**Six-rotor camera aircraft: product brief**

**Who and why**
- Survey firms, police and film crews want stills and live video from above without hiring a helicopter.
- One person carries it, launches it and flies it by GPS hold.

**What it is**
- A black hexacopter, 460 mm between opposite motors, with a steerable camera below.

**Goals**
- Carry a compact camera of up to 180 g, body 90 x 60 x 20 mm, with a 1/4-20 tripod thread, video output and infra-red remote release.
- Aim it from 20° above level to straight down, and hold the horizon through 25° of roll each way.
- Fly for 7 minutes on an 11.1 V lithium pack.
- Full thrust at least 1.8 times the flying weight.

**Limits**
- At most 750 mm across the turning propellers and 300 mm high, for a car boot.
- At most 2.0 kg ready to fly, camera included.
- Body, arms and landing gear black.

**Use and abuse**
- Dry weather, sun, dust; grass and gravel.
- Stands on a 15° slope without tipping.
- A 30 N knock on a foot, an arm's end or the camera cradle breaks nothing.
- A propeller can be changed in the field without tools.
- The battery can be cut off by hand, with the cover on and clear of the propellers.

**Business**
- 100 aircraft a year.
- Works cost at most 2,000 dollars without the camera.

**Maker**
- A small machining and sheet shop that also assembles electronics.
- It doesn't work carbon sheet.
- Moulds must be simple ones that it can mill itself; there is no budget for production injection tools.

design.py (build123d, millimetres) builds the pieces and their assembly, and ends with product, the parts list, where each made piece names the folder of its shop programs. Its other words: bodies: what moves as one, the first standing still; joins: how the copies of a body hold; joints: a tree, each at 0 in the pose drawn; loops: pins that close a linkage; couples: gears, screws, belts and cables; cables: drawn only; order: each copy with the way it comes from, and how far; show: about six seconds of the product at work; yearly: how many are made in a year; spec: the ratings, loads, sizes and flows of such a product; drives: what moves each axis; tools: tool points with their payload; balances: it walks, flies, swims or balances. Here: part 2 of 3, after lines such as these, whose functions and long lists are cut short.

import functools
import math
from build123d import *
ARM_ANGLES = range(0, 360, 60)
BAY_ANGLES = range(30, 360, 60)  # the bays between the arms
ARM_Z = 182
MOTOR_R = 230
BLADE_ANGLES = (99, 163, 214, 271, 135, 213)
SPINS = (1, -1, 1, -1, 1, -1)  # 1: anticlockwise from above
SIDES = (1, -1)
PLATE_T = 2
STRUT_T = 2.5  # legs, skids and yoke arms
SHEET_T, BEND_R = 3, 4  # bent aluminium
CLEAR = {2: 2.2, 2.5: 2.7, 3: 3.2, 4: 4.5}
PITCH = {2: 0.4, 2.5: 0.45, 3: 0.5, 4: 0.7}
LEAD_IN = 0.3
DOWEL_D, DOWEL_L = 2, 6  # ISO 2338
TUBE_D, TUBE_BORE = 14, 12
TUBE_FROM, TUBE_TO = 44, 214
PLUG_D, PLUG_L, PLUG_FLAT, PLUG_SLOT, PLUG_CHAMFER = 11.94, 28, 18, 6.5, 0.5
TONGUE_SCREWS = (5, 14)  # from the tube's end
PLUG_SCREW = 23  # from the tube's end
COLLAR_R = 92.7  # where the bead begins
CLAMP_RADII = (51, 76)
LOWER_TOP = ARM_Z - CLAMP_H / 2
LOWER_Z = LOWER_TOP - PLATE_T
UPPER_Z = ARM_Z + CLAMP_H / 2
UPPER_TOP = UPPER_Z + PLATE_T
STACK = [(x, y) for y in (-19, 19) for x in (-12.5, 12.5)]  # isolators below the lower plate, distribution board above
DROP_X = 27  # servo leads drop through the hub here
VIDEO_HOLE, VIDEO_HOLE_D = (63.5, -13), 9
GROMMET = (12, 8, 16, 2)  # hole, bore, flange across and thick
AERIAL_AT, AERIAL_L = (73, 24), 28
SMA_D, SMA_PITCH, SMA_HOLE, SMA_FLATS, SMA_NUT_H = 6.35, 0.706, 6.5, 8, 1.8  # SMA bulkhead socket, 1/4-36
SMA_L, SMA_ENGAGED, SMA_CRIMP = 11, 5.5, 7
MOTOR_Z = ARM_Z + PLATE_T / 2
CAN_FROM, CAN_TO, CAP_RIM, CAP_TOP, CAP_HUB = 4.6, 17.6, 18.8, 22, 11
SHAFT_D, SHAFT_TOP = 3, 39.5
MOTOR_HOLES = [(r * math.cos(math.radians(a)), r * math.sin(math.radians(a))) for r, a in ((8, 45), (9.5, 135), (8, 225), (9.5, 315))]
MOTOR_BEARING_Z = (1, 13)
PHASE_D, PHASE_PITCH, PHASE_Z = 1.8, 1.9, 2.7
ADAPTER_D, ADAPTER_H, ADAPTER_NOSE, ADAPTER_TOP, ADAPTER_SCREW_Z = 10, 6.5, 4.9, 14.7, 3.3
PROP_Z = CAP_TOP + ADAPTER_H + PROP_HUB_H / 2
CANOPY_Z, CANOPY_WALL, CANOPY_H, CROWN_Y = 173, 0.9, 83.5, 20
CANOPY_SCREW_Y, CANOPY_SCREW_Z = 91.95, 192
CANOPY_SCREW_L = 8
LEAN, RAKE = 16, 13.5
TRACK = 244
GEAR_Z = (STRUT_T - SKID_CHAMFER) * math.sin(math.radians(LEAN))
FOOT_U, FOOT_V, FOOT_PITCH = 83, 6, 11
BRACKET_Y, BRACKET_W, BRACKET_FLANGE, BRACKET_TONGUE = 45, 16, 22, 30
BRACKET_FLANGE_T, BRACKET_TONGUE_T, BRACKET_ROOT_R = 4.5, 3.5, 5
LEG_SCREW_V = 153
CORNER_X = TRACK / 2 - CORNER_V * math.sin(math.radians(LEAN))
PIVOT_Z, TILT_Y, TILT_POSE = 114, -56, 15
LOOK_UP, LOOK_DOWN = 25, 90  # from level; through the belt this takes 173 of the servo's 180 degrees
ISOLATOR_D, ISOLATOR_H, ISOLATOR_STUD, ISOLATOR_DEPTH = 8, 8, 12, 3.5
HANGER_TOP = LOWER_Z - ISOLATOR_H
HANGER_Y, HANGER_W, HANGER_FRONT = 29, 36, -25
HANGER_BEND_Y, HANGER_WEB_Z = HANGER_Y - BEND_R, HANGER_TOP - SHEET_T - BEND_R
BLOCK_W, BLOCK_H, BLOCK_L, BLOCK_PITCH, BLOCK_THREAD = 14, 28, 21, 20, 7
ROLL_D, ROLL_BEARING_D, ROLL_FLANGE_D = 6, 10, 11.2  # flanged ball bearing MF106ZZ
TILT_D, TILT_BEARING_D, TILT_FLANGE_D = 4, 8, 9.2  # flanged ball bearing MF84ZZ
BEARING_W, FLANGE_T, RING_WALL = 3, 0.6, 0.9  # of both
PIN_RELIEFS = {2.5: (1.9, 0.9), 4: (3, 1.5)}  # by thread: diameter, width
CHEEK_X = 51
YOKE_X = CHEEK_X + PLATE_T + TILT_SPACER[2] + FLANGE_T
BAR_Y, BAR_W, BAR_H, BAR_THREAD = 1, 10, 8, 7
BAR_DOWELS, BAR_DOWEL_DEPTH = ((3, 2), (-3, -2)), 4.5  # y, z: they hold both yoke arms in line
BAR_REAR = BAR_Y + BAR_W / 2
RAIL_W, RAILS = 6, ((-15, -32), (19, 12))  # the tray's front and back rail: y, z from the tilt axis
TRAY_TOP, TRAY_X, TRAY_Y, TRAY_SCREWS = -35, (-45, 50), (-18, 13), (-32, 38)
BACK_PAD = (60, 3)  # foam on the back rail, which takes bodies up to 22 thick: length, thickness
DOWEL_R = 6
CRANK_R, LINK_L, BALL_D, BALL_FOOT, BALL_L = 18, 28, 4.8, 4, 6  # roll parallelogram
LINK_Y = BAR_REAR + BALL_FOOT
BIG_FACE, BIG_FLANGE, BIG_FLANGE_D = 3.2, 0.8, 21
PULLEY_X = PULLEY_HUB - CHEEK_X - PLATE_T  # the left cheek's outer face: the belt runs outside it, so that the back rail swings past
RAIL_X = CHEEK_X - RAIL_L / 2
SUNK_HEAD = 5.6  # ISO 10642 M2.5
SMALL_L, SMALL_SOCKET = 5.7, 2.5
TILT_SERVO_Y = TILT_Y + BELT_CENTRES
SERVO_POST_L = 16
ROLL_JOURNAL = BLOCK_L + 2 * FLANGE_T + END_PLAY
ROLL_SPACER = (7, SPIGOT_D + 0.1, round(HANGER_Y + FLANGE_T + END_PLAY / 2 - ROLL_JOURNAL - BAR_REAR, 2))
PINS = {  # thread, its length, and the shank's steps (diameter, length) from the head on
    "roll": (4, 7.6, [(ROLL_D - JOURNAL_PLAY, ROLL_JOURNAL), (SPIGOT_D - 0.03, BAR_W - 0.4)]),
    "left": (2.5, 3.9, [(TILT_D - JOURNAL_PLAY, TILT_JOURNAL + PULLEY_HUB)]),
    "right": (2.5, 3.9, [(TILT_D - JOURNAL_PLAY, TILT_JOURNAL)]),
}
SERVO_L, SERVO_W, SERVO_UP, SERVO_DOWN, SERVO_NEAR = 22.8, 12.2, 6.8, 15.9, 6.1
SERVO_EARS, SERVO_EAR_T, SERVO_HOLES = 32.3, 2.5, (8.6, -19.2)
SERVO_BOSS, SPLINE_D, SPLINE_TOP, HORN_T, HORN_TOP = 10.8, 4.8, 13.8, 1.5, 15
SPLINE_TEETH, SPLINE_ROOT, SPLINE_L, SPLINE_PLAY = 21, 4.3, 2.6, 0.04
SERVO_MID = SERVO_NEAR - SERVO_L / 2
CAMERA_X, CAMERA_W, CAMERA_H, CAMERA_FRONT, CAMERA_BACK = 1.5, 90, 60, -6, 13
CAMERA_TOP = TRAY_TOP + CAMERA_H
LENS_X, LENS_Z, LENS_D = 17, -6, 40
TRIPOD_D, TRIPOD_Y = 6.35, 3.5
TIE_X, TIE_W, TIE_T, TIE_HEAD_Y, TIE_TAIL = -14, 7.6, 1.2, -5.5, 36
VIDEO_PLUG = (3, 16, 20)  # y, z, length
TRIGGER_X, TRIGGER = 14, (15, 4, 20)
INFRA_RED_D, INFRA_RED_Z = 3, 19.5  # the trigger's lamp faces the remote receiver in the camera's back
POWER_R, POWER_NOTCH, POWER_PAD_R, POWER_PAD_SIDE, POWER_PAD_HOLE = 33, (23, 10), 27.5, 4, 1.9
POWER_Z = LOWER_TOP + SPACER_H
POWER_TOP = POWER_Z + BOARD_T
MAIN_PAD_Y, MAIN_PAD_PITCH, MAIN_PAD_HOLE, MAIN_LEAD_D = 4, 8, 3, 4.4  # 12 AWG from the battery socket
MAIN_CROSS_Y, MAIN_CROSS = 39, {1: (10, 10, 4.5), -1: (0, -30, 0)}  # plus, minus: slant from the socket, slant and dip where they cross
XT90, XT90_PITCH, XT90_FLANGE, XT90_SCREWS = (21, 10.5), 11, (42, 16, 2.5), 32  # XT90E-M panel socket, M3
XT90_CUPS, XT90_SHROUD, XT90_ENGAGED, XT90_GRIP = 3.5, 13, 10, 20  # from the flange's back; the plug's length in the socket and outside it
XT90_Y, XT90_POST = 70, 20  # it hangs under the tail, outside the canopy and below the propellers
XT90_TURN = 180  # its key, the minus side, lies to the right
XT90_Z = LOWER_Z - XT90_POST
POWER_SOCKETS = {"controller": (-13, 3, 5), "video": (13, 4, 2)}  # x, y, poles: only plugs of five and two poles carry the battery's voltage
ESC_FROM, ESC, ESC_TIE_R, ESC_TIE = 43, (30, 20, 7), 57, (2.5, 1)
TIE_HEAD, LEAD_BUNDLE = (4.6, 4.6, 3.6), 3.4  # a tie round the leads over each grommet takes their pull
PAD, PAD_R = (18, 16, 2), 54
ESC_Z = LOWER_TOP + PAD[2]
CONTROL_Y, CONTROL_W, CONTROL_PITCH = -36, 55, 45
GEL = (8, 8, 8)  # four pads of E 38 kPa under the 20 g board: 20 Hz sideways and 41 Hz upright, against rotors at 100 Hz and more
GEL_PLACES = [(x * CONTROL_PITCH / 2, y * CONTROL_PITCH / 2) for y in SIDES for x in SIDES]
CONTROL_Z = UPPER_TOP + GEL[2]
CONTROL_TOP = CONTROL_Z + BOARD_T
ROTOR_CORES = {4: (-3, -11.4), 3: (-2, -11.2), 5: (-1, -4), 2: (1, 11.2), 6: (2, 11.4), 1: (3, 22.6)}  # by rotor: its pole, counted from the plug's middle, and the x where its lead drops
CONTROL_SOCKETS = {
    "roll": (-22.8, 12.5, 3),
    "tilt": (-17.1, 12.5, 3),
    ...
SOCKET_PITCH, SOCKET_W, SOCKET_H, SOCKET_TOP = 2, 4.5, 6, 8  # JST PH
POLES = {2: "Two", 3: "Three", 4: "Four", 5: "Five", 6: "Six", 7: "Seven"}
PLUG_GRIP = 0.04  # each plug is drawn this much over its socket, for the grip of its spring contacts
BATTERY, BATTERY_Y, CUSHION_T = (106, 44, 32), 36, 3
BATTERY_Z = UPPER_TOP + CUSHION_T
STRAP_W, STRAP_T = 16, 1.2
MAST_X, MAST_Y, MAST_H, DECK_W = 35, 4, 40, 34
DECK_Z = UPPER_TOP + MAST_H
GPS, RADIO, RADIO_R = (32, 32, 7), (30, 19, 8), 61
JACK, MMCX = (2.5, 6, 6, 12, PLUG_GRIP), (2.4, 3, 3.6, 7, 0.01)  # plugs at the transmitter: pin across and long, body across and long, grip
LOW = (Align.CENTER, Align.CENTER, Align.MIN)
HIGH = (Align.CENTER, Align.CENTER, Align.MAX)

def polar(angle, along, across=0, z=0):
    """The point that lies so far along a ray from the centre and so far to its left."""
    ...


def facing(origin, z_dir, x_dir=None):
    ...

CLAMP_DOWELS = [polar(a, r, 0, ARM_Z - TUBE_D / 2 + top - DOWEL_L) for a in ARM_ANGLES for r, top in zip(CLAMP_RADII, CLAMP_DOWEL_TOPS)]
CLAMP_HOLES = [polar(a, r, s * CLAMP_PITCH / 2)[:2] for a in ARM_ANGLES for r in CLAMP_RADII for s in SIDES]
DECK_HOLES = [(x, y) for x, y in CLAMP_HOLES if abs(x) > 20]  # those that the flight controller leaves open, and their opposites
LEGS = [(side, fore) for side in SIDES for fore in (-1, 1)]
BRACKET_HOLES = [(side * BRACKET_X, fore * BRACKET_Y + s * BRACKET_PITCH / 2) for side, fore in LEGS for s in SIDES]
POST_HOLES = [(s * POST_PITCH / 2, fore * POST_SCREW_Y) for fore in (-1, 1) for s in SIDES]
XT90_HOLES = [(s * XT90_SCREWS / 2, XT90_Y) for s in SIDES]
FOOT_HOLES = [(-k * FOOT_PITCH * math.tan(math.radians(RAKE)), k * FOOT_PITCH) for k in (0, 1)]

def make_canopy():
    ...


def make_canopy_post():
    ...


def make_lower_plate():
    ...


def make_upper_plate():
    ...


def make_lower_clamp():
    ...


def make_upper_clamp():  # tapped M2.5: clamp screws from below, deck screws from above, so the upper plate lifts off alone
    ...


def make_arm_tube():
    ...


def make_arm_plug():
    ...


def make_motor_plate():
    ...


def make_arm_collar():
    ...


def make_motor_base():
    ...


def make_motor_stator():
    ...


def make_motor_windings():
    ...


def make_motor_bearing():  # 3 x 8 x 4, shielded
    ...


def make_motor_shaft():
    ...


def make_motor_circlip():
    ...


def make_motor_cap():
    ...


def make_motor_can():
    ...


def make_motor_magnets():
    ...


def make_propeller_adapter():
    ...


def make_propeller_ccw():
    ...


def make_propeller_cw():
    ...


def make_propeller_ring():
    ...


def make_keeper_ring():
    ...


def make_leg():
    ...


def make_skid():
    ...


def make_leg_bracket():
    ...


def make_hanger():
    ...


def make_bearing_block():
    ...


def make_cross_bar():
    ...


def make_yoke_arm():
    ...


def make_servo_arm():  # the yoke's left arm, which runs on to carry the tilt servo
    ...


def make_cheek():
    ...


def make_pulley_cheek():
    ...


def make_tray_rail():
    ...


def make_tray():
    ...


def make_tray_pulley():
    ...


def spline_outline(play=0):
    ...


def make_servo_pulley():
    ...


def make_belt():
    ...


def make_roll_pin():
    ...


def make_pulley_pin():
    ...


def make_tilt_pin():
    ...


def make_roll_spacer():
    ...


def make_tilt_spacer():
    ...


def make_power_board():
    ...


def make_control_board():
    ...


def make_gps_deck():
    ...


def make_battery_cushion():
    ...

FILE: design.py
# ======== Bought units

def make_camera_body():
    with BuildPart() as body:
        with Locations((CAMERA_X, (CAMERA_FRONT + CAMERA_BACK) / 2, TRAY_TOP)):
            Box(CAMERA_W, CAMERA_BACK - CAMERA_FRONT, CAMERA_H, align=LOW)
        fillet(body.edges().filter_by(Axis.Z), 5)
        fillet(body.edges().group_by(Axis.Z)[-1] + body.edges().group_by(Axis.Z)[0], 1.5)
        extrude(camera_top_outline(), -1.5, mode=Mode.SUBTRACT)
        with BuildSketch(Plane.XZ.offset(-CAMERA_FRONT)):
            with Locations((-33, -5)):
                Rectangle(1, 52)  # finger groove
            with Locations((-2, 17.5)):
                RectangleRounded(15, 5, 1)  # flash
            with Locations((-7, 10)):
                Circle(1.5)  # self-timer lamp
        extrude(amount=-0.6, mode=Mode.SUBTRACT)
        with BuildSketch(Plane.XZ.offset(-CAMERA_FRONT - 0.6)):
            with Locations((-2, 17.5)):
                RectangleRounded(12, 3, 0.5)  # the flash's lens in its frame
        extrude(amount=0.4)
        with BuildSketch(Plane.XZ.offset(-CAMERA_FRONT)):
            with Locations((LENS_X, LENS_Z)):
                RectangleRounded(LENS_D + 6, LENS_D + 3, 14)
            with Locations((LENS_X, LENS_Z + LENS_D / 2 + 1.5)):
                RegularPolygon(2, 4)  # pip on the lens surround
        extrude(amount=1)
        with BuildSketch(Plane.XZ.offset(-CAMERA_BACK)):  # screen
            with Locations((12, -6)):
                Rectangle(54, 40)
            with Locations((TRIGGER_X, INFRA_RED_Z)):
                Circle(INFRA_RED_D / 2 + 0.5)  # window of the remote receiver
        extrude(amount=0.4, mode=Mode.SUBTRACT)
        with Locations((LENS_X, TRIPOD_Y, TRAY_TOP)):
            Cylinder(TRIPOD_D / 2, 6, align=LOW, mode=Mode.SUBTRACT)
        with Locations((CAMERA_X + CAMERA_W / 2, *VIDEO_PLUG[:2])):
            Box(10, 5, 2, mode=Mode.SUBTRACT)  # video socket
    return body.part


def camera_top_outline():
    with BuildSketch(Plane.XY.offset(CAMERA_TOP)) as outline:
        with Locations((CAMERA_X, (CAMERA_FRONT + CAMERA_BACK) / 2)):
            RectangleRounded(CAMERA_W - 3.6, CAMERA_BACK - CAMERA_FRONT - 3.6, 3.2)
    return outline.sketch


def make_camera_top():
    with BuildPart() as top:
        extrude(camera_top_outline(), -1.5)
        with BuildSketch(Plane.XY.offset(CAMERA_TOP)):
            with Locations((-27, 3.5)):
                SlotOverall(15, 7)  # shutter button
            with Locations((2, 4.5)):
                SlotOverall(16, 4)  # power button
        extrude(amount=1)
        with BuildSketch(Plane.XY.offset(CAMERA_TOP)):
            with Locations((-27, 3.5)):
                SlotOverall(17.5, 9.5)  # the shutter button's seam
                SlotOverall(15, 7, mode=Mode.SUBTRACT)
            with Locations((7, 0.5)):
                SlotOverall(7, 1.2)  # speaker slot
            with Locations((9, -2.5)), GridLocations(2.5, 0, 2, 1):
                Circle(0.6)  # microphone
        extrude(amount=-0.6, mode=Mode.SUBTRACT)
    return top.part


def make_camera_lens():
    with BuildPart() as lens:
        for d, proud in ((LENS_D - 2, 2), (LENS_D - 9, 2.8), (LENS_D - 16, 3.4)):
            with BuildSketch(Plane.XZ.offset(1 - CAMERA_FRONT)):
                with Locations((LENS_X, LENS_Z)):
                    Circle(d / 2)
            extrude(amount=proud - 1)
        with Locations((LENS_X, CAMERA_FRONT - 3.4, LENS_Z)):
            Box(14, 2, 10, mode=Mode.SUBTRACT)
    return lens.part


def make_video_plug():
    y, z, length = VIDEO_PLUG
    side = CAMERA_X + CAMERA_W / 2
    with BuildPart() as plug:
        with BuildSketch(Plane.YZ.offset(side)):
            with Locations((y, z)):
                RectangleRounded(9, 6, 2)
        extrude(amount=length - 6)
        with Locations((side + length / 2, y, z)):
            Cylinder(2.3, length, rotation=(0, 90, 0))
        with Locations((side, y, z)):
            Box(10, 5 + PLUG_GRIP, 2 + PLUG_GRIP)
    return plug.part


def make_shutter_trigger():
    with BuildPart() as trigger:
        with BuildSketch(Plane.XZ):
            RectangleRounded(TRIGGER[0], TRIGGER[2], 1.5, align=(Align.CENTER, Align.MIN))
            with Locations((0, TRIGGER[2] - 5)):
                Circle(1.6, mode=Mode.SUBTRACT)
        extrude(amount=-TRIGGER[1])
        with Locations(facing((0, 0, INFRA_RED_Z - RAILS[1][1] + RAIL_W / 2), (0, -1, 0))):
            Cylinder(INFRA_RED_D / 2, 4, align=LOW)  # infra-red lamp
        fillet(trigger.edges().group_by(Axis.Y)[0], 1.2)
    return trigger.part


def make_camera_tie():
    (front_y, front_z), (back_y, back_z) = RAILS
    r, under = RAIL_W / 2, TRAY_TOP - PLATE_T
    wrapped = [(front_y - r, under), (CAMERA_BACK, under), (back_y + r, back_z - r), (back_y + r, back_z + r), (CAMERA_BACK, CAMERA_TOP), (CAMERA_FRONT, CAMERA_TOP), (front_y - r, front_z + r)]
    with BuildPart() as tie:
        with BuildSketch(Plane.YZ):
            Polygon(*wrapped, align=None)
            offset(amount=TIE_T)
            Polygon(*wrapped, align=None, mode=Mode.SUBTRACT)
        extrude(amount=TIE_W / 2, both=True)
        with Locations((0, TIE_HEAD_Y, under - 0.5)):
            Box(TIE_W + 3, 7, 6, align=HIGH)  # ratchet head
            Box(TIE_W - 1, TIE_T, 6 + TIE_TAIL, align=HIGH)
    return tie.part


def make_tripod_screw():
    with BuildPart() as screw:
        Cylinder(6, 2.5, align=LOW)
        chamfer(screw.edges().group_by(Axis.Z)[-1], 0.5)
        Cylinder(TRIPOD_D / 2, 6.5, align=HIGH)
        with Locations((0, 0, 2.5)):
            Box(14, 1.5, 1.2, align=HIGH, mode=Mode.SUBTRACT)
    return screw.part


def make_servo_case():
    with BuildPart() as case:
        with BuildSketch(Plane.XY.offset(-SERVO_DOWN)):
            with Locations((SERVO_MID, 0)):
                RectangleRounded(SERVO_L, SERVO_W, 0.6)
        extrude(amount=SERVO_DOWN + SERVO_UP)
        with BuildSketch():
            with Locations((SERVO_MID, 0)):
                RectangleRounded(SERVO_EARS, SERVO_W, 1)
            with Locations(*[(x, 0) for x in SERVO_HOLES]):
                Circle(CLEAR[2] / 2, mode=Mode.SUBTRACT)
        extrude(amount=SERVO_EAR_T)
        Cylinder(5.8, SERVO_BOSS, align=LOW)
        with Locations((-6.6, 0, 0)):
            Cylinder(2.8, SERVO_BOSS, align=LOW)
        with Locations((0, 0, SERVO_BOSS)):
            Hole(SPLINE_D / 2 + 0.03, 5)
    return case.part


def make_servo_output():
    with BuildPart() as output:
        with Locations((0, 0, SPLINE_TOP - SPLINE_L)):
            Cylinder(SPLINE_D / 2, SPLINE_TOP - SPLINE_L - SERVO_BOSS + 4.95, align=HIGH)
        extrude(Pos(0, 0, SPLINE_TOP) * spline_outline(), -SPLINE_L)
        with Locations((0, 0, SPLINE_TOP)):
            Hole(2 / 2, 5.5)
    return output.part


def make_servo_horn():
    with BuildPart() as horn:
        with BuildSketch(Plane.XY.offset(HORN_TOP)):
            Polygon((0, 3.4), (-CRANK_R, 2.6), (-CRANK_R, -2.6), (0, -3.4), align=None)
            with Locations((-CRANK_R, 0)):
                Circle(2.6)
                Circle(CLEAR[2] / 2, mode=Mode.SUBTRACT)
        extrude(amount=HORN_T, dir=(0, 0, -1))
        with Locations((0, 0, HORN_TOP)):
            Cylinder(3.6, HORN_TOP - SERVO_BOSS - 0.5, align=HIGH)
            Hole(CLEAR[2] / 2)
        extrude(spline_outline(SPLINE_PLAY), SPLINE_TOP, mode=Mode.SUBTRACT)
    return horn.part


def make_link():
    with BuildPart() as link:
        with Locations((0, 0, 0), (LINK_L, 0, 0)):
            Cylinder(3.6, 2.8)
        with Locations((LINK_L / 2, 0, 0)):
            Cylinder(1, LINK_L, rotation=(0, 90, 0))
        with Locations((6, 0, 0), (LINK_L - 6, 0, 0)):
            Cylinder(1.8, 6.4, rotation=(0, 90, 0))
        with Locations((0, 0, 0), (LINK_L, 0, 0)):
            Sphere(BALL_D / 2 + 0.04, mode=Mode.SUBTRACT)
    return link.part


def make_link_ball():
    with BuildPart() as ball:
        Sphere(BALL_D / 2)
        with Locations((0, 0, -BALL_FOOT)):
            Cone(2.4, 1.4, BALL_FOOT - 1.8, align=LOW)
        split(bisect_by=Plane.XY.offset(BALL_L - BALL_FOOT), keep=Keep.BOTTOM)
        Hole(2.05 / 2, BALL_L)
    return ball.part


def outer_ring(bore, outside, flange):
    with BuildPart() as ring:
        Cylinder(outside / 2, BEARING_W - FLANGE_T, align=HIGH)
        Cylinder(flange / 2, FLANGE_T, align=LOW)
        Hole(bore / 2 + RING_WALL + 0.03)
    return ring.part


def inner_ring(bore):
    with BuildPart() as ring:
        with Locations((0, 0, FLANGE_T)):
            Cylinder(bore / 2 + RING_WALL, BEARING_W, align=HIGH)
        Hole(bore / 2)
    return ring.part


def grommet(hole, bore, flange_d, flange_t):
    with BuildPart() as ring:
        with Locations((0, 0, flange_t / 2), (0, 0, -PLATE_T - flange_t / 2)):
            Cylinder(flange_d / 2, flange_t)
        fillet(ring.edges(), 0.4 * flange_t)
        Cylinder(hole / 2, PLATE_T, align=HIGH)
        Hole(bore / 2)
    return ring.part


def sleeve(outside, bore, length):
    with BuildPart() as ring:
        Cylinder(outside / 2, length, align=LOW)
        Hole(bore / 2)
    return ring.part


def make_isolator():  # rubber between two plates: a stud above, an M3 thread below
    with BuildPart() as mount:
        with BuildSketch(Plane.XZ):
            r, h = ISOLATOR_D / 2, ISOLATOR_H
            Polygon((0, ISOLATOR_DEPTH - h), (1.5, ISOLATOR_DEPTH - h), (1.5, -h), (r, -h), (r, 1 - h), (r - 0.6, -h / 2), (r, -1), (r, 0), (1.5, 0), (1.5, ISOLATOR_STUD), (0, ISOLATOR_STUD), align=None)
        revolve()
    return mount.part


def standoff(m, flats, length):
    with BuildPart() as post:
        with BuildSketch():
            RegularPolygon(flats / 2, 6, major_radius=False, rotation=30)
            Circle(m / 2, mode=Mode.SUBTRACT)
        extrude(amount=length)
    return post.part


def rounded_box(size, corner, edge=0):
    with BuildPart() as box:
        with BuildSketch():
            RectangleRounded(*size[:2], corner)
        extrude(amount=size[2])
        if edge:
            fillet(box.edges().group_by(Axis.Z)[-1], edge)
    return box.part


def make_speed_controller():  # a board in shrink sleeve
    with BuildPart() as controller:
        with BuildSketch(Plane.YZ):
            RectangleRounded(*ESC[1:], 1.5, align=(Align.CENTER, Align.MIN))
        extrude(amount=ESC[0])
    return controller.part


def band(inside_w, inside_h, thick, width, head):
    """A strap drawn tight round a bundle that lies along x, with its head or buckle on top."""
    with BuildPart() as strap:
        with BuildSketch(Plane.YZ):
            with Locations((0, inside_h / 2)):
                RectangleRounded(inside_w + 2 * thick, inside_h + 2 * thick, thick)
                Rectangle(inside_w, inside_h, mode=Mode.SUBTRACT)
        extrude(amount=width / 2, both=True)
        with Locations((0, inside_w / 2 - head[1] / 2, inside_h)):
            Box(*head, align=LOW)
    return strap.part


def make_battery():
    with BuildPart() as pack:
        Box(*BATTERY, align=LOW)
        fillet(pack.edges(), 2)
    return pack.part


def make_gps():
    with BuildPart() as gps:
        Box(*GPS[:2], GPS[2] - 4, align=LOW)
        Box(25, 25, GPS[2], align=LOW)  # ceramic patch aerial
    return gps.part


def make_receiver():
    with BuildPart() as receiver:
        add(rounded_box(RADIO, 2, 1))
        with Locations((4, 0, RADIO[2])):
            Cylinder(0.8, 22, align=LOW)  # whip aerial
    return receiver.part


def transmitter_sockets():
    """For the camera's lead, and for the aerial's."""
    return facing((-4, 0, RADIO[2]), (0, 0, 1)), facing((10, RADIO[1] / 2, 3), (0, 1, 0))


def make_video_transmitter():
    with BuildPart() as transmitter:
        Box(*RADIO, align=LOW)
        with Locations((0, 0, RADIO[2])), GridLocations(0, 3, 1, 5):
            Box(RADIO[0] / 2, 1.5, 2, align=(Align.MIN, Align.CENTER, Align.MAX), mode=Mode.SUBTRACT)
        for place, (d, depth, *_) in zip(transmitter_sockets(), (JACK, MMCX)):
            with Locations(place):
                Cylinder(d / 2, depth + 0.5, align=HIGH, mode=Mode.SUBTRACT)
    return transmitter.part


def round_plug(pin_d, pin_l, body_d, body_l, grip):
    with BuildPart() as plug:
        Cylinder(body_d / 2, body_l, align=LOW)
        Cylinder((pin_d + grip) / 2, pin_l, align=HIGH)
        chamfer(plug.edges().group_by(Axis.Z)[0] + plug.edges().group_by(Axis.Z)[-1], LEAD_IN)
    return plug.part


def make_aerial_socket():
    with BuildPart() as socket:
        add(standoff(SMA_D / 4, SMA_FLATS, SMA_NUT_H))
        Cylinder(SMA_D / 2, SMA_L, align=HIGH)
        Cylinder(1.5, SMA_CRIMP, align=LOW)  # the coaxial lead is crimped here
        with Locations((0, 0, -SMA_L)):
            Cylinder(2.3, 1.9, align=LOW, mode=Mode.SUBTRACT)  # the mouth, down to the insulator
    return socket.part


def make_aerial():
    cap = SMA_FLATS / 2  # the coupling nut
    with BuildPart() as aerial:
        with BuildSketch(Plane.XZ):
            Polygon((0, -AERIAL_L), (2.3, -AERIAL_L), (2.3, 2.5 - AERIAL_L), (1.5, 3.5 - AERIAL_L), (1.5, -9), (cap, -7), (cap, 0),
                    (SMA_D / 2, 0), (SMA_D / 2, -SMA_ENGAGED), (0, -SMA_ENGAGED), align=None)
        revolve()
    return aerial.part


def xt90_outline(shrink):
    with BuildSketch() as outline:
        Rectangle(XT90[0] - 2 * shrink, XT90[1] - 2 * shrink)
        chamfer(outline.vertices().group_by(Axis.X)[0], 3)  # the key
    return outline.sketch


def make_battery_socket():  # it points down from its flange
    with BuildPart() as socket:
        with BuildSketch():
            RectangleRounded(*XT90_FLANGE[:2], 4)
            with GridLocations(XT90_SCREWS, 0, 2, 1):
                Circle(CLEAR[3] / 2, mode=Mode.SUBTRACT)
        extrude(amount=-XT90_FLANGE[2])
        extrude(xt90_outline(0), -XT90_SHROUD)
        extrude(Pos(0, 0, -XT90_SHROUD) * xt90_outline(1), XT90_ENGAGED + 0.5, mode=Mode.SUBTRACT)
        with GridLocations(XT90_PITCH, 0, 2, 1):
            Cylinder(3.2, XT90_CUPS, align=LOW)  # solder cups in shrink sleeve
    return socket.part


def make_battery_plug():
    with BuildPart() as plug:
        extrude(xt90_outline(0), -XT90_GRIP)
        with Locations((0, 0, -XT90_GRIP / 2)), GridLocations(0, XT90[1], 1, 2):
            Box(XT90[0] / 2, 1.6, XT90_GRIP / 2, mode=Mode.SUBTRACT)  # hollows for finger and thumb
        extrude(xt90_outline(1 - PLUG_GRIP / 2), XT90_ENGAGED)
    return plug.part


def plug_outline(poles, grip=0):
    with BuildSketch() as outline:
        Rectangle(SOCKET_W - 1 + grip, poles * SOCKET_PITCH + 0.9 + grip)
        with Locations((SOCKET_W / 4, 0)):
            Rectangle(SOCKET_W / 2, 2)  # the key
    return outline.sketch


def lead_socket(poles):
    with BuildPart() as socket:
        Box(SOCKET_W, poles * SOCKET_PITCH + 1.9, SOCKET_H, align=LOW)
        extrude(Pos(0, 0, 1.5) * plug_outline(poles), SOCKET_H, mode=Mode.SUBTRACT)
    return socket.part


def lead_plug(poles):
    with BuildPart() as plug:
        extrude(Pos(0, 0, 1.5) * plug_outline(poles, PLUG_GRIP), SOCKET_TOP - 1.5)
    return plug.part


# ======== Standard fasteners

BUTTON_HEAD = {2.5: (4.7, 1.4, 1.5), 3: (5.7, 1.65, 2)}  # ISO 7380: across, high, key
PAN_HEAD = {2: (4, 1.6), 3: (5.6, 2.4)}  # ISO 7045
HEXAGON = {2: (4, 1.6), 2.5: (5, 2), 3: (5.5, 2.4), 4: (7, 3.2)}  # of nuts: across flats, high
ACORN_HEAD = {4: (6.6, 8)}  # as a DIN 1587 nut: dome across, high
LOCK_NUT_H = {2: 2.2, 2.5: 2.75, 3: 4, 4: 5}  # ISO 10511
WASHER = {2.5: (6, 2.7, 0.5)}  # ISO 7089


@functools.cache
def button_screw(m, length):
    d, h, key = BUTTON_HEAD[m]
    with BuildPart() as screw:
        with BuildSketch(Plane.XZ):
            with BuildLine():
                Polyline((0.25 * d, h), (0, h), (0, -length), (m / 2, -length), (m / 2, 0), (d / 2, 0), (d / 2, 0.15 * h))
                RadiusArc((d / 2, 0.15 * h), (0.25 * d, h), -0.6 * d)
            make_face()
        revolve()
        with BuildSketch(Plane.XY.offset(h)):
            RegularPolygon(key / 2, 6, major_radius=False)
        extrude(amount=-0.65 * h, mode=Mode.SUBTRACT)
    return screw.part


@functools.cache
def pan_screw(m, length):
    d, h = PAN_HEAD[m]
    with BuildPart() as screw:
        Cylinder(d / 2, h, align=LOW)
        fillet(screw.edges().group_by(Axis.Z)[-1], 0.5 * h)
        Cylinder(m / 2, length, align=HIGH)
        with Locations((0, 0, h)), PolarLocations(0, 2, angular_range=180):
            Box(0.5 * d, 0.12 * d, 0.55 * h, align=HIGH, mode=Mode.SUBTRACT)
    return screw.part


def hexagon(m, high):
    flats = HEXAGON[m][0]
    with BuildPart() as body:
        with BuildSketch():
            RegularPolygon(flats / 2, 6, major_radius=False)
        extrude(amount=high)
        Cone(flats / 2 + 1.7 * high, flats / 2, high, align=LOW, mode=Mode.INTERSECT)
    return body.part


def sunk_screw(m, length):
    with BuildPart() as screw:
        Cylinder(m / 2, length, align=HIGH)
        Cone(m / 2, SUNK_HEAD / 2, (SUNK_HEAD - m) / 2, align=HIGH)
        with BuildSketch():
            RegularPolygon(BUTTON_HEAD[m][2] / 2, 6, major_radius=False)
        extrude(amount=-1.1, mode=Mode.SUBTRACT)
    return screw.part


def acorn_screw(m, length):
    d, high = ACORN_HEAD[m]
    with BuildPart() as screw:
        Cylinder(d / 2, high, align=LOW)
        fillet(screw.edges().group_by(Axis.Z)[-1], d / 2 - 0.2)
        add(hexagon(m, HEXAGON[m][1]))
        Cylinder(m / 2, length, align=HIGH)
    return screw.part


@functools.cache
def nut(m):
    with BuildPart() as body:
        add(hexagon(m, HEXAGON[m][1]))
        Hole(m / 2)
    return body.part


@functools.cache
def lock_nut(m):
    with BuildPart() as body:
        add(hexagon(m, HEXAGON[m][1]))
        Cylinder(0.46 * HEXAGON[m][0], LOCK_NUT_H[m], align=LOW)
        Hole(m / 2)
    return body.part


@functools.cache
def washer(m):
    return sleeve(*WASHER[m])


def dowel_pin(d, length):
    with BuildPart() as pin:
        Cylinder(d / 2, length, align=LOW)
        chamfer(pin.edges().filter_by(GeomType.CIRCLE), 0.2)
    return pin.part


def grooved_pin(d, length):
    with BuildPart() as pin:
        add(dowel_pin(d, length))
        with Locations((0, 0, length / 2)), PolarLocations(d / 2 - 0.06, 3):
            Box(0.2, 0.2, length - 1)  # the ridges beside its three grooves bite into the plastic
    return pin.part


# ======== Places

UP, DOWN, RIGHT, LEFT, FORE, AFT = (0, 0, 1), (0, 0, -1), (1, 0, 0), (-1, 0, 0), (0, -1, 0), (0, 1, 0)
FLIP = Rot(180, 0, 0)
ARMS = [Rot(0, 0, a) * Pos(0, 0, ARM_Z) for a in ARM_ANGLES]
BAYS = [Rot(0, 0, a) for a in BAY_ANGLES]
STATORS = [Rot(0, 0, a) * Pos(MOTOR_R, 0, MOTOR_Z) for a in ARM_ANGLES]
ROTORS = [Pos(polar(a, MOTOR_R, 0, MOTOR_Z)) * Rot(0, 0, blade) for a, blade in zip(ARM_ANGLES, BLADE_ANGLES)]
TRAY = Pos(0, TILT_Y, PIVOT_Z) * Rot(TILT_POSE, 0, 0)
ROLL_SERVO = facing((0, HANGER_Y, PIVOT_Z + LINK_L), FORE, LEFT)
TILT_SERVO = facing((SERVO_POST_L + SERVO_EAR_T - YOKE_X, TILT_SERVO_Y, PIVOT_Z), LEFT, FORE)
ROLL_BEARINGS = [facing((0, HANGER_Y - BLOCK_L, PIVOT_Z), FORE), facing((0, HANGER_Y, PIVOT_Z), AFT)]
TILT_BEARINGS = [facing((s * YOKE_X, TILT_Y, PIVOT_Z), (-s, 0, 0)) for s in SIDES]
NUT_SEATS = [TRAY * facing((CHEEK_X, 0, 0), LEFT), TRAY * facing((PULLEY_X + PLATE_T, 0, 0), RIGHT)]
LEAD_TIES = [facing((x, y, LOWER_TOP + GROMMET[3] + TIE_HEAD[0] / 2), way, UP) for x, y, way in ((DROP_X, 0, RIGHT), (-DROP_X, 0, LEFT), (*VIDEO_HOLE, RIGHT))]
RECEIVER, TRANSMITTER = (Rot(0, 0, a) * Pos(RADIO_R, 0, UPPER_TOP) for a in (210, 330))
JACK_PLACE, MMCX_PLACE = (TRANSMITTER * Pos(0, 0, PAD[2]) * place for place in transmitter_sockets())
TRIGGER_PLACE = TRAY * Pos(TRIGGER_X, RAILS[1][0] + RAIL_W / 2, RAILS[1][1] - RAIL_W / 2)
SOCKETS = {name: ((x, CONTROL_Y + y, CONTROL_TOP), poles) for name, (x, y, poles) in CONTROL_SOCKETS.items()}
SOCKETS |= {name: ((x, y, POWER_TOP), poles) for name, (x, y, poles) in POWER_SOCKETS.items()}
BY_POLES = {n: [name for name, (_, poles) in SOCKETS.items() if poles == n] for n in POLES}
PLUGS = {n: [name for name in names if name != "service"] for n, names in BY_POLES.items()}


def outward(side):
    return Vector(side * math.cos(math.radians(LEAN)), 0, math.sin(math.radians(LEAN)))


def gear_point(side, u, v, w):
    """w is measured outward from the face on which leg and skid meet."""
    return Vector(side * (TRACK / 2 - v * math.sin(math.radians(LEAN))), u, GEAR_Z + v * math.cos(math.radians(LEAN))) + outward(side) * w


def gear_plate(side, fore, u, v, w):
    """Places a leg or a skid, with its middle plane at w."""
    return facing(gear_point(side, u, v, w), outward(side) * side * fore, (0, fore, 0)) * Pos(0, 0, -STRUT_T / 2)


def side_plate(x):
    """Places a plate across the tilt axis, from x to the right."""
    return facing((x, 0, 0), RIGHT, AFT)


FOOT_BOLTS = [(side, fore * (FOOT_U + u), FOOT_V + v) for side, fore in LEGS for u, v in FOOT_HOLES]
LEG_BOLTS = [(side, fore * BRACKET_Y, LEG_SCREW_V) for side, fore in LEGS]

if __name__ == "__main__":
    lower_clamp, upper_clamp, keeper, tilt_spacer = make_lower_clamp(), make_upper_clamp(), make_keeper_ring(), make_tilt_spacer()
    tube, plug, motor_plate, collar = make_arm_tube(), make_arm_plug(), make_motor_plate(), make_arm_collar()
    base, stator, windings, motor_bearing = make_motor_base(), make_motor_stator(), make_motor_windings(), make_motor_bearing()
    shaft, circlip, cap, can, magnets = make_motor_shaft(), make_motor_circlip(), make_motor_cap(), make_motor_can(), make_motor_magnets()
    adapter, ccw, cw, ring = make_propeller_adapter(), make_propeller_ccw(), make_propeller_cw(), make_propeller_ring()
    leg, skid, bracket, post, rail, flush_screw = make_leg(), make_skid(), make_leg_bracket(), make_canopy_post(), make_tray_rail(), sunk_screw(2.5, 8)
    case, output, ball, lead_grommet = make_servo_case(), make_servo_output(), make_link_ball(), grommet(*GROMMET)
    roll_outer, roll_inner = outer_ring(ROLL_D, ROLL_BEARING_D, ROLL_FLANGE_D), inner_ring(ROLL_D)
    tilt_outer, tilt_inner = outer_ring(TILT_D, TILT_BEARING_D, TILT_FLANGE_D), inner_ring(TILT_D)
    controller, pad, gel = make_speed_controller(), rounded_box(PAD, 1), rounded_box(GEL, 0.5)
    canopy_screw, dowel = acorn_screw(4, CANOPY_SCREW_L), dowel_pin(DOWEL_D, DOWEL_L)
    tie = band(ESC[1], PLATE_T + PAD[2] + ESC[2], ESC_TIE[1], ESC_TIE[0], TIE_HEAD)
    lead_tie = band(LEAD_BUNDLE, LEAD_BUNDLE, ESC_TIE[1], ESC_TIE[0], TIE_HEAD)
    mount, mast, servo_post, socket_post = make_isolator(), standoff(3, 5.5, MAST_H), standoff(2, 4, SERVO_POST_L), standoff(3, 5.5, XT90_POST)
    sockets, plugs = {n: lead_socket(n) for n in POLES}, {n: lead_plug(n) for n in POLES}
    assembly = Compound(children=[
        Pos(0, 0, LOWER_Z) * make_lower_plate(),  # Lower plate-1
        Pos(0, 0, UPPER_Z) * make_upper_plate(),  # Upper plate-1
        *[arm * facing((r, 0, 0), LEFT, AFT) * lower_clamp for arm in ARMS for r in CLAMP_RADII],  # Lower clamp
        *[arm * facing((r, 0, 0), RIGHT, AFT) * upper_clamp for arm in ARMS for r in CLAMP_RADII],  # Upper clamp
        *[Pos(place) * dowel for place in CLAMP_DOWELS],  # Clamp dowel
        *[Pos(x, y, LOWER_Z) * FLIP * button_screw(2.5, 14) for x, y in CLAMP_HOLES],  # Clamp screw
        *[Pos(x, y, UPPER_TOP) * button_screw(2.5, 6) for x, y in DECK_HOLES],  # Deck screw
        *[Pos(s * DROP_X, 0, LOWER_TOP) * lead_grommet for s in SIDES],  # Servo lead grommet
        Pos(*VIDEO_HOLE, LOWER_TOP) * lead_grommet,  # Video lead grommet-1
        *[place * Pos(0, 0, -LEAD_BUNDLE / 2) * lead_tie for place in LEAD_TIES],  # Lead tie
        Pos(0, 0, CANOPY_Z) * make_canopy(),  # Canopy-1
        *[Rot(0, 0, a) * Pos(0, 0, UPPER_TOP) * post for a in (180, 0)],  # Canopy post
        *[Pos(x, y, UPPER_Z) * FLIP * button_screw(2.5, 6) for x, y in POST_HOLES],  # Post screw

        *[facing((0, s * CANOPY_SCREW_Y, CANOPY_SCREW_Z), (0, s, 0)) * canopy_screw for s in (-1, 1)],  # Canopy screw
        *[arm * Pos(TUBE_TO, 0, 0) * tube for arm in ARMS],  # Arm tube
        *[arm * facing((COLLAR_R, 0, 0), RIGHT) * collar for arm in ARMS],  # Arm collar
        *[arm * Pos(TUBE_TO, 0, 0) * plug for arm in ARMS],  # Arm plug
        *[arm * Pos(TUBE_TO - PLUG_SCREW, 0, -TUBE_D / 2) * FLIP * button_screw(2.5, 6) for arm in ARMS],  # Plug screw
        *[place * Pos(0, 0, -PLATE_T) * motor_plate for place in STATORS],  # Motor plate
        *[arm * Pos(TUBE_TO - x, 0, PLATE_T / 2) * pan_screw(2, 6) for arm in ARMS for x in TONGUE_SCREWS],  # Tongue screw
        *[place * Pos(x, y, -PLATE_T) * FLIP * button_screw(3, 5) for place in STATORS for x, y in MOTOR_HOLES],  # Motor screw
        *[place * base for place in STATORS],  # Motor base
        *[place * stator for place in STATORS],  # Motor stator
        *[place * windings for place in STATORS],  # Motor windings
        *[place * Pos(0, 0, z) * motor_bearing for place in STATORS for z in MOTOR_BEARING_Z],  # Motor bearing
        *[place * shaft for place in ROTORS],  # Motor shaft
        *[place * circlip for place in ROTORS],  # Motor circlip
        *[place * cap for place in ROTORS],  # Motor cap
        *[place * can for place in ROTORS],  # Motor can
        *[place * magnets for place in ROTORS],  # Motor magnets
        *[place * Pos(0, 0, CAP_TOP) * adapter for place in ROTORS],  # Propeller adapter
        *[place * facing((0, SHAFT_D / 2 + 8, CAP_TOP + ADAPTER_SCREW_Z), AFT) * button_screw(3, 8) for place in ROTORS],  # Bright adapter screw
        *[place * facing((0, -SHAFT_D / 2 - 8, CAP_TOP + ADAPTER_SCREW_Z), FORE) * button_screw(3, 8) for place in ROTORS],  # Black adapter screw
        *[place * Pos(0, 0, PROP_Z) * ccw for place in ROTORS[0::2]],  # Propeller CCW
        *[place * Pos(0, 0, PROP_Z) * cw for place in ROTORS[1::2]],  # Propeller CW
        *[place * ring for place in ROTORS],  # Propeller ring
        *[place * Pos(0, 0, CAP_TOP + ADAPTER_TOP) * keeper for place in ROTORS],  # Keeper ring
        *[facing((side * CORNER_X, fore * BRACKET_Y, LOWER_Z), (0, -side, 0), (side, 0, 0)) * bracket for side, fore in LEGS],  # Leg bracket
        *[Pos(x, y, LOWER_TOP) * button_screw(2.5, 6) for x, y in BRACKET_HOLES],  # Bracket screw
        *[gear_plate(side, fore, fore * FOOT_U, FOOT_V, STRUT_T / 2) * leg for side, fore in LEGS],  # Leg
        *[gear_plate(side, 1, 0, 0, -STRUT_T / 2) * skid for side in SIDES],  # Skid
        *[facing(gear_point(*bolt, STRUT_T), outward(bolt[0])) * button_screw(2.5, 10) for bolt in FOOT_BOLTS],  # Skid screw
        *[facing(gear_point(*bolt, STRUT_T), outward(bolt[0])) * pan_screw(3, 12) for bolt in LEG_BOLTS],  # Leg screw
        *[facing(gear_point(*bolt, -STRUT_T), -outward(bolt[0])) * lock_nut(2.5) for bolt in FOOT_BOLTS],  # Skid nut
        *[facing(gear_point(*bolt, -BRACKET_TONGUE_T), -outward(bolt[0])) * lock_nut(3) for bolt in LEG_BOLTS],  # Leg nut
        *[Pos(x, y, LOWER_Z) * mount for x, y in STACK],  # Mount isolator
        Pos(0, HANGER_BEND_Y, HANGER_TOP) * Rot(0, 0, 90) * make_hanger(),  # Hanger-1
        *[Pos(x, y, HANGER_TOP - SHEET_T) * FLIP * button_screw(3, 6) for x, y in STACK],  # Hanger screw
        facing((0, HANGER_Y, PIVOT_Z), AFT, UP) * make_bearing_block(),  # Bearing block-1
        *[facing((0, HANGER_Y + SHEET_T, PIVOT_Z + s * BLOCK_PITCH / 2), AFT) * button_screw(2.5, 8) for s in SIDES],  # Block screw
        *[place * roll_outer for place in ROLL_BEARINGS],  # Roll bearing outer ring
        *[place * roll_inner for place in ROLL_BEARINGS],  # Roll bearing inner ring
        facing((0, BAR_REAR + ROLL_SPACER[2] + ROLL_JOURNAL, PIVOT_Z), AFT) * make_roll_pin(),  # Roll pin-1
        facing((0, BAR_REAR, PIVOT_Z), AFT) * make_roll_spacer(),  # Roll spacer-1
        facing((0, BAR_REAR - BAR_W, PIVOT_Z), FORE) * lock_nut(4),  # Roll nut-1
        *[place * tilt_outer for place in TILT_BEARINGS],  # Tilt bearing outer ring
        *[place * tilt_inner for place in TILT_BEARINGS],  # Tilt bearing inner ring
        *[place * Pos(0, 0, FLANGE_T) * tilt_spacer for place in TILT_BEARINGS],  # Tilt spacer
        *[place * case for place in (ROLL_SERVO, TILT_SERVO)],  # Servo case
        *[place * output for place in (ROLL_SERVO, TILT_SERVO)],  # Servo output
        *[ROLL_SERVO * Pos(x, 0, SERVO_EAR_T) * pan_screw(2, 5) for x in SERVO_HOLES],  # Roll servo screw
        ROLL_SERVO * make_servo_horn(),  # Servo horn-1
        ROLL_SERVO * Pos(0, 0, HORN_TOP) * pan_screw(2, 5),  # Horn screw-1
        facing((CRANK_R, LINK_Y, PIVOT_Z), FORE, UP) * make_link(),  # Roll link-1
        *[facing((CRANK_R, LINK_Y, z), way) * ball for z, way in ((PIVOT_Z + LINK_L, FORE), (PIVOT_Z, AFT))],  # Link ball
        *[facing((CRANK_R, LINK_Y, z), way) * Pos(0, 0, BALL_L - BALL_FOOT) * pan_screw(2, 10) for z, way in ((PIVOT_Z + LINK_L, FORE), (PIVOT_Z, AFT))],  # Ball screw
        ROLL_SERVO * Pos(-CRANK_R, 0, HORN_TOP - HORN_T) * FLIP * lock_nut(2),  # Ball nut-1
        Pos(0, BAR_Y, PIVOT_Z) * make_cross_bar(),  # Cross bar-1
        Pos(0, TILT_Y, PIVOT_Z) * side_plate(YOKE_X) * make_yoke_arm(),  # Yoke arm-1
        Pos(0, TILT_Y, PIVOT_Z) * side_plate(-YOKE_X - STRUT_T) * make_servo_arm(),  # Servo arm-1
        *[facing((s * (YOKE_X + STRUT_T), BAR_Y, PIVOT_Z), (s, 0, 0)) * button_screw(2.5, 8) for s in SIDES],  # Yoke screw
        *[facing((s * (YOKE_X + STRUT_T), BAR_Y + y, PIVOT_Z + z), (-s, 0, 0)) * dowel for s in SIDES for y, z in BAR_DOWELS],  # Yoke dowel
        *[TILT_SERVO * Pos(x, 0, SERVO_EAR_T) * servo_post for x in SERVO_HOLES],  # Servo post
        *[TILT_SERVO * place * pan_screw(2, 6) for x in SERVO_HOLES for place in (Pos(x, 0, 0) * FLIP, Pos(x, 0, SERVO_EAR_T + SERVO_POST_L + STRUT_T))],  # Tilt servo screw
        TILT_SERVO * Pos(0, 0, SPLINE_TOP - SMALL_SOCKET) * FLIP * make_servo_pulley(),  # Servo pulley-1
        TILT_SERVO * Pos(0, 0, SPLINE_TOP - SMALL_SOCKET + SMALL_L) * pan_screw(2, 8),  # Pulley screw-1
        Pos(0, TILT_Y, PIVOT_Z) * side_plate(PULLEY_X - BIG_FACE / 2) * make_belt(),  # Belt-1
        TRAY * facing((PULLEY_X, 0, 0), RIGHT, DOWN) * make_tray_pulley(),  # Tray pulley-1
        TRAY * facing((PULLEY_X + PLATE_T, 0, -DOWEL_R), LEFT) * grooved_pin(DOWEL_D, DOWEL_L),  # Pulley dowel-1
        TILT_BEARINGS[0] * Pos(0, 0, FLANGE_T - BEARING_W) * FLIP * make_tilt_pin(),  # Tilt pin-1
        TILT_BEARINGS[1] * Pos(0, 0, FLANGE_T - BEARING_W) * FLIP * make_pulley_pin(),  # Pulley pin-1
        *[place * washer(2.5) for place in NUT_SEATS],  # Tilt washer
        *[place * Pos(0, 0, WASHER[2.5][2]) * nut(2.5) for place in NUT_SEATS],  # Tilt nut
        TRAY * side_plate(CHEEK_X) * make_cheek(),  # Cheek-1
        TRAY * side_plate(PULLEY_X) * make_pulley_cheek(),  # Pulley cheek-1
        *[TRAY * Pos(RAIL_X, y, z) * rail for y, z in RAILS],  # Tray rail
        *[TRAY * facing((CHEEK_X + PLATE_T, y, z), RIGHT) * button_screw(2.5, 8) for y, z in RAILS],  # Cheek screw
        *[TRAY * facing((PULLEY_X, y, z), LEFT) * flush_screw for y, z in RAILS],  # Flush cheek screw
        TRAY * Pos(0, 0, TRAY_TOP - PLATE_T) * make_tray(),  # Tray-1
        *[TRAY * Pos(x, RAILS[0][0], TRAY_TOP - PLATE_T) * FLIP * button_screw(2.5, 8) for x in TRAY_SCREWS],  # Tray screw
        TRAY * facing((CAMERA_X, CAMERA_BACK, RAILS[1][1]), AFT, RIGHT) * rounded_box((BACK_PAD[0], RAIL_W, BACK_PAD[1]), 0.5),  # Camera pad-1
        TRAY * make_camera_body(),  # Camera body-1
        TRAY * make_camera_top(),  # Camera top-1
        TRAY * make_camera_lens(),  # Camera lens-1
        TRAY * Pos(LENS_X, TRIPOD_Y, TRAY_TOP - PLATE_T) * FLIP * make_tripod_screw(),  # Tripod screw-1
        TRAY * Pos(TIE_X, 0, 0) * make_camera_tie(),  # Camera tie-1
        TRAY * make_video_plug(),  # Video plug-1
        TRIGGER_PLACE * make_shutter_trigger(),  # Shutter trigger-1
        *[Pos(x, y, LOWER_TOP) * nut(3) for x, y in STACK],  # Board spacer
        Pos(0, 0, POWER_Z) * make_power_board(),  # Distribution board-1
        *[Pos(x, y, POWER_TOP) * nut(3) for x, y in STACK],  # Board nut
        *[Pos(x, y, XT90_Z) * socket_post for x, y in XT90_HOLES],  # Socket post
        *[Pos(x, y, 0) * place * button_screw(3, 8) for place in (Pos(0, 0, LOWER_TOP), Pos(0, 0, XT90_Z - XT90_FLANGE[2]) * FLIP) for x, y in XT90_HOLES],  # Socket screw
        Pos(0, XT90_Y, XT90_Z) * Rot(0, 0, XT90_TURN) * make_battery_socket(),  # Battery socket-1
        Pos(0, XT90_Y, XT90_Z - XT90_SHROUD) * Rot(0, 0, XT90_TURN) * make_battery_plug(),  # Battery plug-1
        *[place * pad for place in (*[bay * Pos(PAD_R, 0, LOWER_TOP) for bay in BAYS], RECEIVER, TRANSMITTER, Pos(0, MAST_Y, DECK_Z + PLATE_T))],  # Foam pad
        *[bay * Pos(ESC_FROM, 0, ESC_Z) * controller for bay in BAYS],  # Speed controller
        *[bay * Pos(ESC_TIE_R, 0, LOWER_Z) * tie for bay in BAYS],  # Cable tie
        *[Pos(x, CONTROL_Y + y, UPPER_TOP) * gel for x, y in GEL_PLACES],  # Controller damper
        Pos(0, CONTROL_Y, CONTROL_Z) * make_control_board(),  # Flight controller board-1
        *[Pos(SOCKETS[name][0]) * sockets[2] for name in BY_POLES[2]],  # Two-pole socket
        *[Pos(SOCKETS[name][0]) * plugs[2] for name in PLUGS[2]],  # Two-pole plug
        *[Pos(SOCKETS[name][0]) * sockets[3] for name in BY_POLES[3]],  # Three-pole socket
        *[Pos(SOCKETS[name][0]) * plugs[3] for name in PLUGS[3]],  # Three-pole plug
        *[Pos(SOCKETS[name][0]) * sockets[4] for name in BY_POLES[4]],  # Four-pole socket
        *[Pos(SOCKETS[name][0]) * plugs[4] for name in PLUGS[4]],  # Four-pole plug
        *[Pos(SOCKETS[name][0]) * sockets[5] for name in BY_POLES[5]],  # Five-pole socket
        *[Pos(SOCKETS[name][0]) * plugs[5] for name in PLUGS[5]],  # Five-pole plug
        *[Pos(SOCKETS[name][0]) * sockets[6] for name in BY_POLES[6]],  # Six-pole socket
        *[Pos(SOCKETS[name][0]) * plugs[6] for name in PLUGS[6]],  # Six-pole plug
        *[Pos(SOCKETS[name][0]) * Rot(0, 0, 90) * sockets[7] for name in BY_POLES[7]],  # Seven-pole socket
        *[Pos(SOCKETS[name][0]) * Rot(0, 0, 90) * plugs[7] for name in PLUGS[7]],  # Seven-pole plug
        Pos(0, BATTERY_Y, UPPER_TOP) * make_battery_cushion(),  # Battery cushion-1
        Pos(0, BATTERY_Y, BATTERY_Z) * make_battery(),  # Battery-1
        Pos(0, BATTERY_Y, UPPER_Z) * band(BATTERY[1], PLATE_T + CUSHION_T + BATTERY[2], STRAP_T, STRAP_W, (STRAP_W + 4, 12, 3)),  # Battery strap-1
        *[Pos(s * MAST_X, MAST_Y, UPPER_TOP) * mast for s in SIDES],  # GPS mast
        *[Pos(s * MAST_X, MAST_Y, 0) * place * button_screw(3, 8) for place in (Pos(0, 0, UPPER_Z) * FLIP, Pos(0, 0, DECK_Z + PLATE_T)) for s in SIDES],  # Mast screw
        Pos(0, MAST_Y, DECK_Z) * make_gps_deck(),  # GPS deck-1
        Pos(0, MAST_Y, DECK_Z + PLATE_T + PAD[2]) * make_gps(),  # GPS module-1
        RECEIVER * Pos(0, 0, PAD[2]) * make_receiver(),  # Receiver-1
        TRANSMITTER * Pos(0, 0, PAD[2]) * make_video_transmitter(),  # Video transmitter-1
        JACK_PLACE * round_plug(*JACK),  # Video jack-1
        MMCX_PLACE * round_plug(*MMCX),  # Aerial plug-1
        Pos(*AERIAL_AT, LOWER_TOP) * make_aerial_socket(),  # Aerial socket-1
        Pos(*AERIAL_AT, LOWER_TOP - SMA_L + SMA_ENGAGED) * make_aerial(),  # Video aerial-1
        Pos(*AERIAL_AT, LOWER_Z - SMA_NUT_H) * standoff(SMA_D, SMA_FLATS, SMA_NUT_H),  # Aerial nut-1
    ])


# ======== The product

def copies(name, first, last=None):
    return [f"{name}-{n}" for n in range(first, (last or first) + 1)]


def share(name, k, each):
    """The copies that belong to the k-th arm, leg or side."""
    return copies(name, each * (k - 1) + 1, each * k)


def made(folder, material, finish, **more):
    return {"folder": folder, "material": material, "finish": finish, **more}


def bought(name, material, finish, grams, **more):
    return {"bought": name, "material": material, "finish": finish, "grams": grams, **more}


def black(standard):
    return {"bought": standard, "finish": "blackened steel"}


def bright(standard):
    return {"bought": standard, "finish": "stainless steel"}


def thread(male, d, start, end, pitch=None):
    return {"male": male, "d": d, "pitch": pitch or PITCH[d], "from": list(start), "to": list(end)}


def pin_thread(which):
    m, length, steps = PINS[which]
    shank = sum(step for _, step in steps)
    return [thread(True, m, (0, 0, -shank - PIN_RELIEFS[m][1]), (0, 0, -shank - length))]


def isolator_threads():
    return [thread(True, 3, (0, 0, 0), (0, 0, ISOLATOR_STUD)), thread(False, 3, (0, 0, -ISOLATOR_H), (0, 0, ISOLATOR_DEPTH - ISOLATOR_H))]


def sma_thread(male, start, end):
    return [thread(male, SMA_D, (0, 0, start), (0, 0, end), SMA_PITCH)]


def post_threads(m, length):
    return [thread(False, m, (0, 0, z), (0, 0, length / 2)) for z in (0, length)]


def spot(place, point):
    return [round(v, 2) for v in (place * Pos(point)).position]


def way(place, direction):
    return [round(v, 3) for v in (place * Pos(direction)).position - place.position]


def lead(d, colour, *points):
    """A cable through (point, direction) or (body, point, direction)."""
    return {"d": d, "finish": f"{colour} plastic", "through": [[p[0] if len(p) == 3 else "frame", [round(v, 2) for v in p[-2]], [round(v, 3) for v in p[-1]]] for p in points]}


def ribbon(colours, *points, d=1):
    """Cores that run side by side through the points."""
    def beside(point, shift):
        along, lean = Vector(point[-1]).normalized(), Vector(0.35, 1, 0.1)
        return (*point[:-2], Vector(point[-2]) + (lean - along * lean.dot(along)).normalized() * shift, point[-1])

    return [lead(d, colour, *[beside(p, (n - (len(colours) - 1) / 2) * (d + 0.1)) for p in points]) for n, colour in enumerate(colours)]


def on(place, point, direction, body="frame"):
    return body, spot(place, point), way(place, direction)


def plugged(name, pole=0):
    """The top of a plug; the pole counts from the middle of the rotors' plug."""
    x, y, z = SOCKETS[name][0]
    return (x + pole * SOCKET_PITCH, y, z + SOCKET_TOP), UP


def over_the_edge(name, x, y, pole=0):
    """From a plug on the flight controller, over its rear edge and down through the upper plate at x, y."""
    (x0, y0, z0), _ = plugged(name, pole)
    return [plugged(name, pole), (((x0 + x) / 2, (y0 + y) / 2, z0 + 9), (x - x0, y - y0, 0)), ((x, y, z0 - 2), DOWN), ((x, y, UPPER_Z + 1), DOWN)]


def dropped(name, x):
    """From a plug on the flight controller down through the hub and a grommet."""
    return [*over_the_edge(name, x, -2), ((x, 0, POWER_TOP + 3), DOWN), ((x, 0, LOWER_Z - 3), DOWN)]


def phase_lead(k, n):
    arm, bay, y = ARMS[k], BAYS[k], n * PHASE_PITCH
    high = MOTOR_Z + PHASE_Z - ARM_Z
    start, end = TUBE_FROM - 4, ESC_FROM + ESC[0]
    return lead(PHASE_D, ("red", "yellow", "black")[n + 1], on(STATORS[k], (-9.5, y, PHASE_Z), LEFT), on(arm, (TUBE_TO - PLUG_L - 4, y, high), LEFT), on(arm, (start, y, high), LEFT),
                (polar(ARM_ANGLES[k] + 15, 30.7 + y, 0, ARM_Z + high), polar(ARM_ANGLES[k] + 15, 0, 1)), on(bay, (start, -y, ARM_Z + high), RIGHT),
                on(bay, (end, -y, UPPER_Z - 1.5), RIGHT), on(bay, (end + 6.2, -y, ESC_Z + 8.3), DOWN), on(bay, (end, -y, ESC_Z + 2.1), LEFT))


def supply_lead(k, side):
    z = POWER_TOP + 1.25
    return lead(2.5, "red" if side > 0 else "black", on(BAYS[k], (POWER_PAD_R, side * POWER_PAD_SIDE, z), RIGHT), on(BAYS[k], (ESC_FROM, side * POWER_PAD_SIDE, z), RIGHT))


def signal_lead(k):
    """An orange core from its own pole of the rotors' plug, and a brown one from the middle pole, where all six brown cores are spliced into one."""
    pole, x = ROTOR_CORES[k + 1]
    past_the_sockets = [((x, 7, UPPER_Z - 4.8), (x / 100, 1, -0.35))] if BAY_ANGLES[k] < 180 else []
    to_the_controller = [*past_the_sockets, on(BAYS[k], (POWER_PAD_R + 3, 0, ESC_Z + 6.5), RIGHT), on(BAYS[k], (ESC_FROM, 0, ESC_Z + 5.5), RIGHT)]
    return [ribbon(("orange", "brown"), *over_the_edge("rotors", x, -4, start), *to_the_controller)[n] for n, start in enumerate((pole, 0))]


def socket_lead(side):
    """From the battery socket, between the isolators and up through the lower plate to the distribution board.
    Behind the hanger plus crosses under minus, so that the fields of the two halves cancel at the compass."""
    x, cup, run, bend = side * MAIN_PAD_PITCH / 2, -side * XT90_PITCH / 2, LOWER_Z - 3.2, 3 * MAIN_LEAD_D
    *slants, dip = MAIN_CROSS[side]
    leaving, crossing = (Vector(polar(slant - 90, 1)) for slant in slants)
    return lead(MAIN_LEAD_D, "red" if side > 0 else "black", ((cup, XT90_Y, XT90_Z + XT90_CUPS), UP), (Vector(cup, XT90_Y, run) + leaving * bend, leaving),
                ((0, MAIN_CROSS_Y, run - dip), crossing), ((x, MAIN_PAD_Y + bend, run), FORE), ((x, MAIN_PAD_Y, POWER_Z), (0, -0.5, 0.9)))


def battery_lead(side):
    """From the pack, down between the plates and the canopy's tail, and in a loop up to its plug."""
    shift, end, foot = side * MAIN_LEAD_D / 2, side * XT90_PITCH / 2, XT90_Z - XT90_SHROUD - XT90_GRIP
    return lead(MAIN_LEAD_D, "red" if side < 0 else "black", ((42 + 1.2 * shift, BATTERY_Y + BATTERY[1] / 2, BATTERY_Z + 20), (-0.5, 1, 0)), ((22 + 1.1 * shift, 83.5, UPPER_Z), DOWN),
                ((22 + 1.1 * shift, 83.5, LOWER_Z - 5), DOWN), ((30 + 1.1 * shift, 85, foot), DOWN), (((30 + shift + end) / 2, (85 + XT90_Y) / 2, foot - 17 + 1.1 * shift), (-30, XT90_Y - 85, 0)),
                ((end, XT90_Y, foot), UP))


def put(names, direction=UP, travel=30):
    return {"put": [names] if isinstance(names, str) else names, "from": [round(v, 4) for v in direction], "travel": travel}


def laid(names, how):
    return {"put": names, "in_place": how}


def motor_parts(k):
    return [f"Motor {part}-{k}" for part in ("base", "stator", "windings", "shaft", "circlip", "cap", "can", "magnets")] + share("Motor bearing", k, 2)


def propeller(k):
    return f"Propeller {'CCW' if SPINS[k - 1] > 0 else 'CW'}-{(k + 1) // 2}"


def arm_steps(k):
    inward = polar(ARM_ANGLES[k - 1], -1)
    return [{"put": [f"Arm plug-{k}"]}, put(f"Motor plate-{k}"), put(share("Tongue screw", k, 2)), put(motor_parts(k)), put(share("Motor screw", k, 4), DOWN),
            put(f"Arm tube-{k}", inward, 35), put(f"Plug screw-{k}", DOWN), put(f"Arm collar-{k}", inward, 65)]


def clamp_steps(k):
    """The arm is laid on its dowel and held there until both clamps are shut."""
    return [put(f"@arm {k}"), *[step for n in (2 * k - 1, 2 * k) for step in (put(f"Upper clamp-{n}"), put(share("Clamp screw", n, 2), DOWN))]]


def gear_steps(n):
    out = outward(SIDES[n - 1])
    return [{"put": [f"Skid-{n}"]}, put(share("Leg", n, 2), out), put(share("Skid screw", n, 4), out), put(share("Skid nut", n, 4), -out)]


def hip_steps(n):
    out = outward(SIDES[n - 1])
    return [put(f"@gear {n}", out), put(share("Leg screw", n, 2), out), put(share("Leg nut", n, 2), -out, 12)]


def socket(name):
    poles = SOCKETS[name][1]
    return f"{POLES[poles]}-pole socket-{BY_POLES[poles].index(name) + 1}"


def bearing(axis, n):
    return [f"{axis} bearing outer ring-{n}", f"{axis} bearing inner ring-{n}"]


SIX = range(1, 7)
LAMINATE, CARBON, ALLOY, ANODISED = "phenolic laminate", "#1e1e20 plastic", "aluminium 6061-T6", "black anodised"
HARD_SHEET, STAINLESS = "aluminium 7075-T6", "stainless steel 303"
MOTOR = "brushless outrunner motor 2208, 1050 KV, shaft 3, 11.1 V 15 A"
SERVO = "metal-geared micro servo 13 g, 5 V, 0.18 N m, 180 degrees of travel, 21-tooth spline with M2 hole"
LINK = "ball link rod, 28 between centres, balls 4.8 for M2"
ROLL_BEARING, TILT_BEARING = "flanged ball bearing MF106ZZ 6 x 10 x 3", "flanged ball bearing MF84ZZ 4 x 8 x 3"
CAMERA = "compact digital camera with video output and infra-red remote release"
PROPELLER = "slow-fly propeller 8 x 4.5 inch, bore 5, balanced"
LEAD_GROMMET = bought("rubber grommet for a 12 mm hole, 12 x 8, 2 mm panel", "rubber", "black rubber", 0.95, flexible=True)
LEAD_PLUGS = {f"{POLES[poles]}-pole plug-{n}": socket(name) for poles, names in PLUGS.items() for n, name in enumerate(names, 1)}
TILT_RANGE = [-LOOK_UP - TILT_POSE, LOOK_DOWN - TILT_POSE]
TRAY_UP, TRAY_DOWN, TRAY_FORE, TRAY_AFT = (way(TRAY, d) for d in (UP, DOWN, FORE, AFT))
GROMMETS = [*copies("Servo lead grommet", 1, 2), "Video lead grommet-1"]
SERVO_CORES = ("orange", "red", "brown")
ROTOR_SPEED, ROTOR_THRUST = 9200 * 6, 6  # degrees a second and newtons, at full throttle


def spinning(turns, **mount):
    return {**{f"rotor {k}": 360 * turns * SPINS[k - 1] for k in SIX}, **mount}


product = {
    "name": "Hexacopter camera drone",
    "yearly": 100,
    "pieces": {
        "Canopy": made("canopy", "PC", "#1b1b1d paint"),
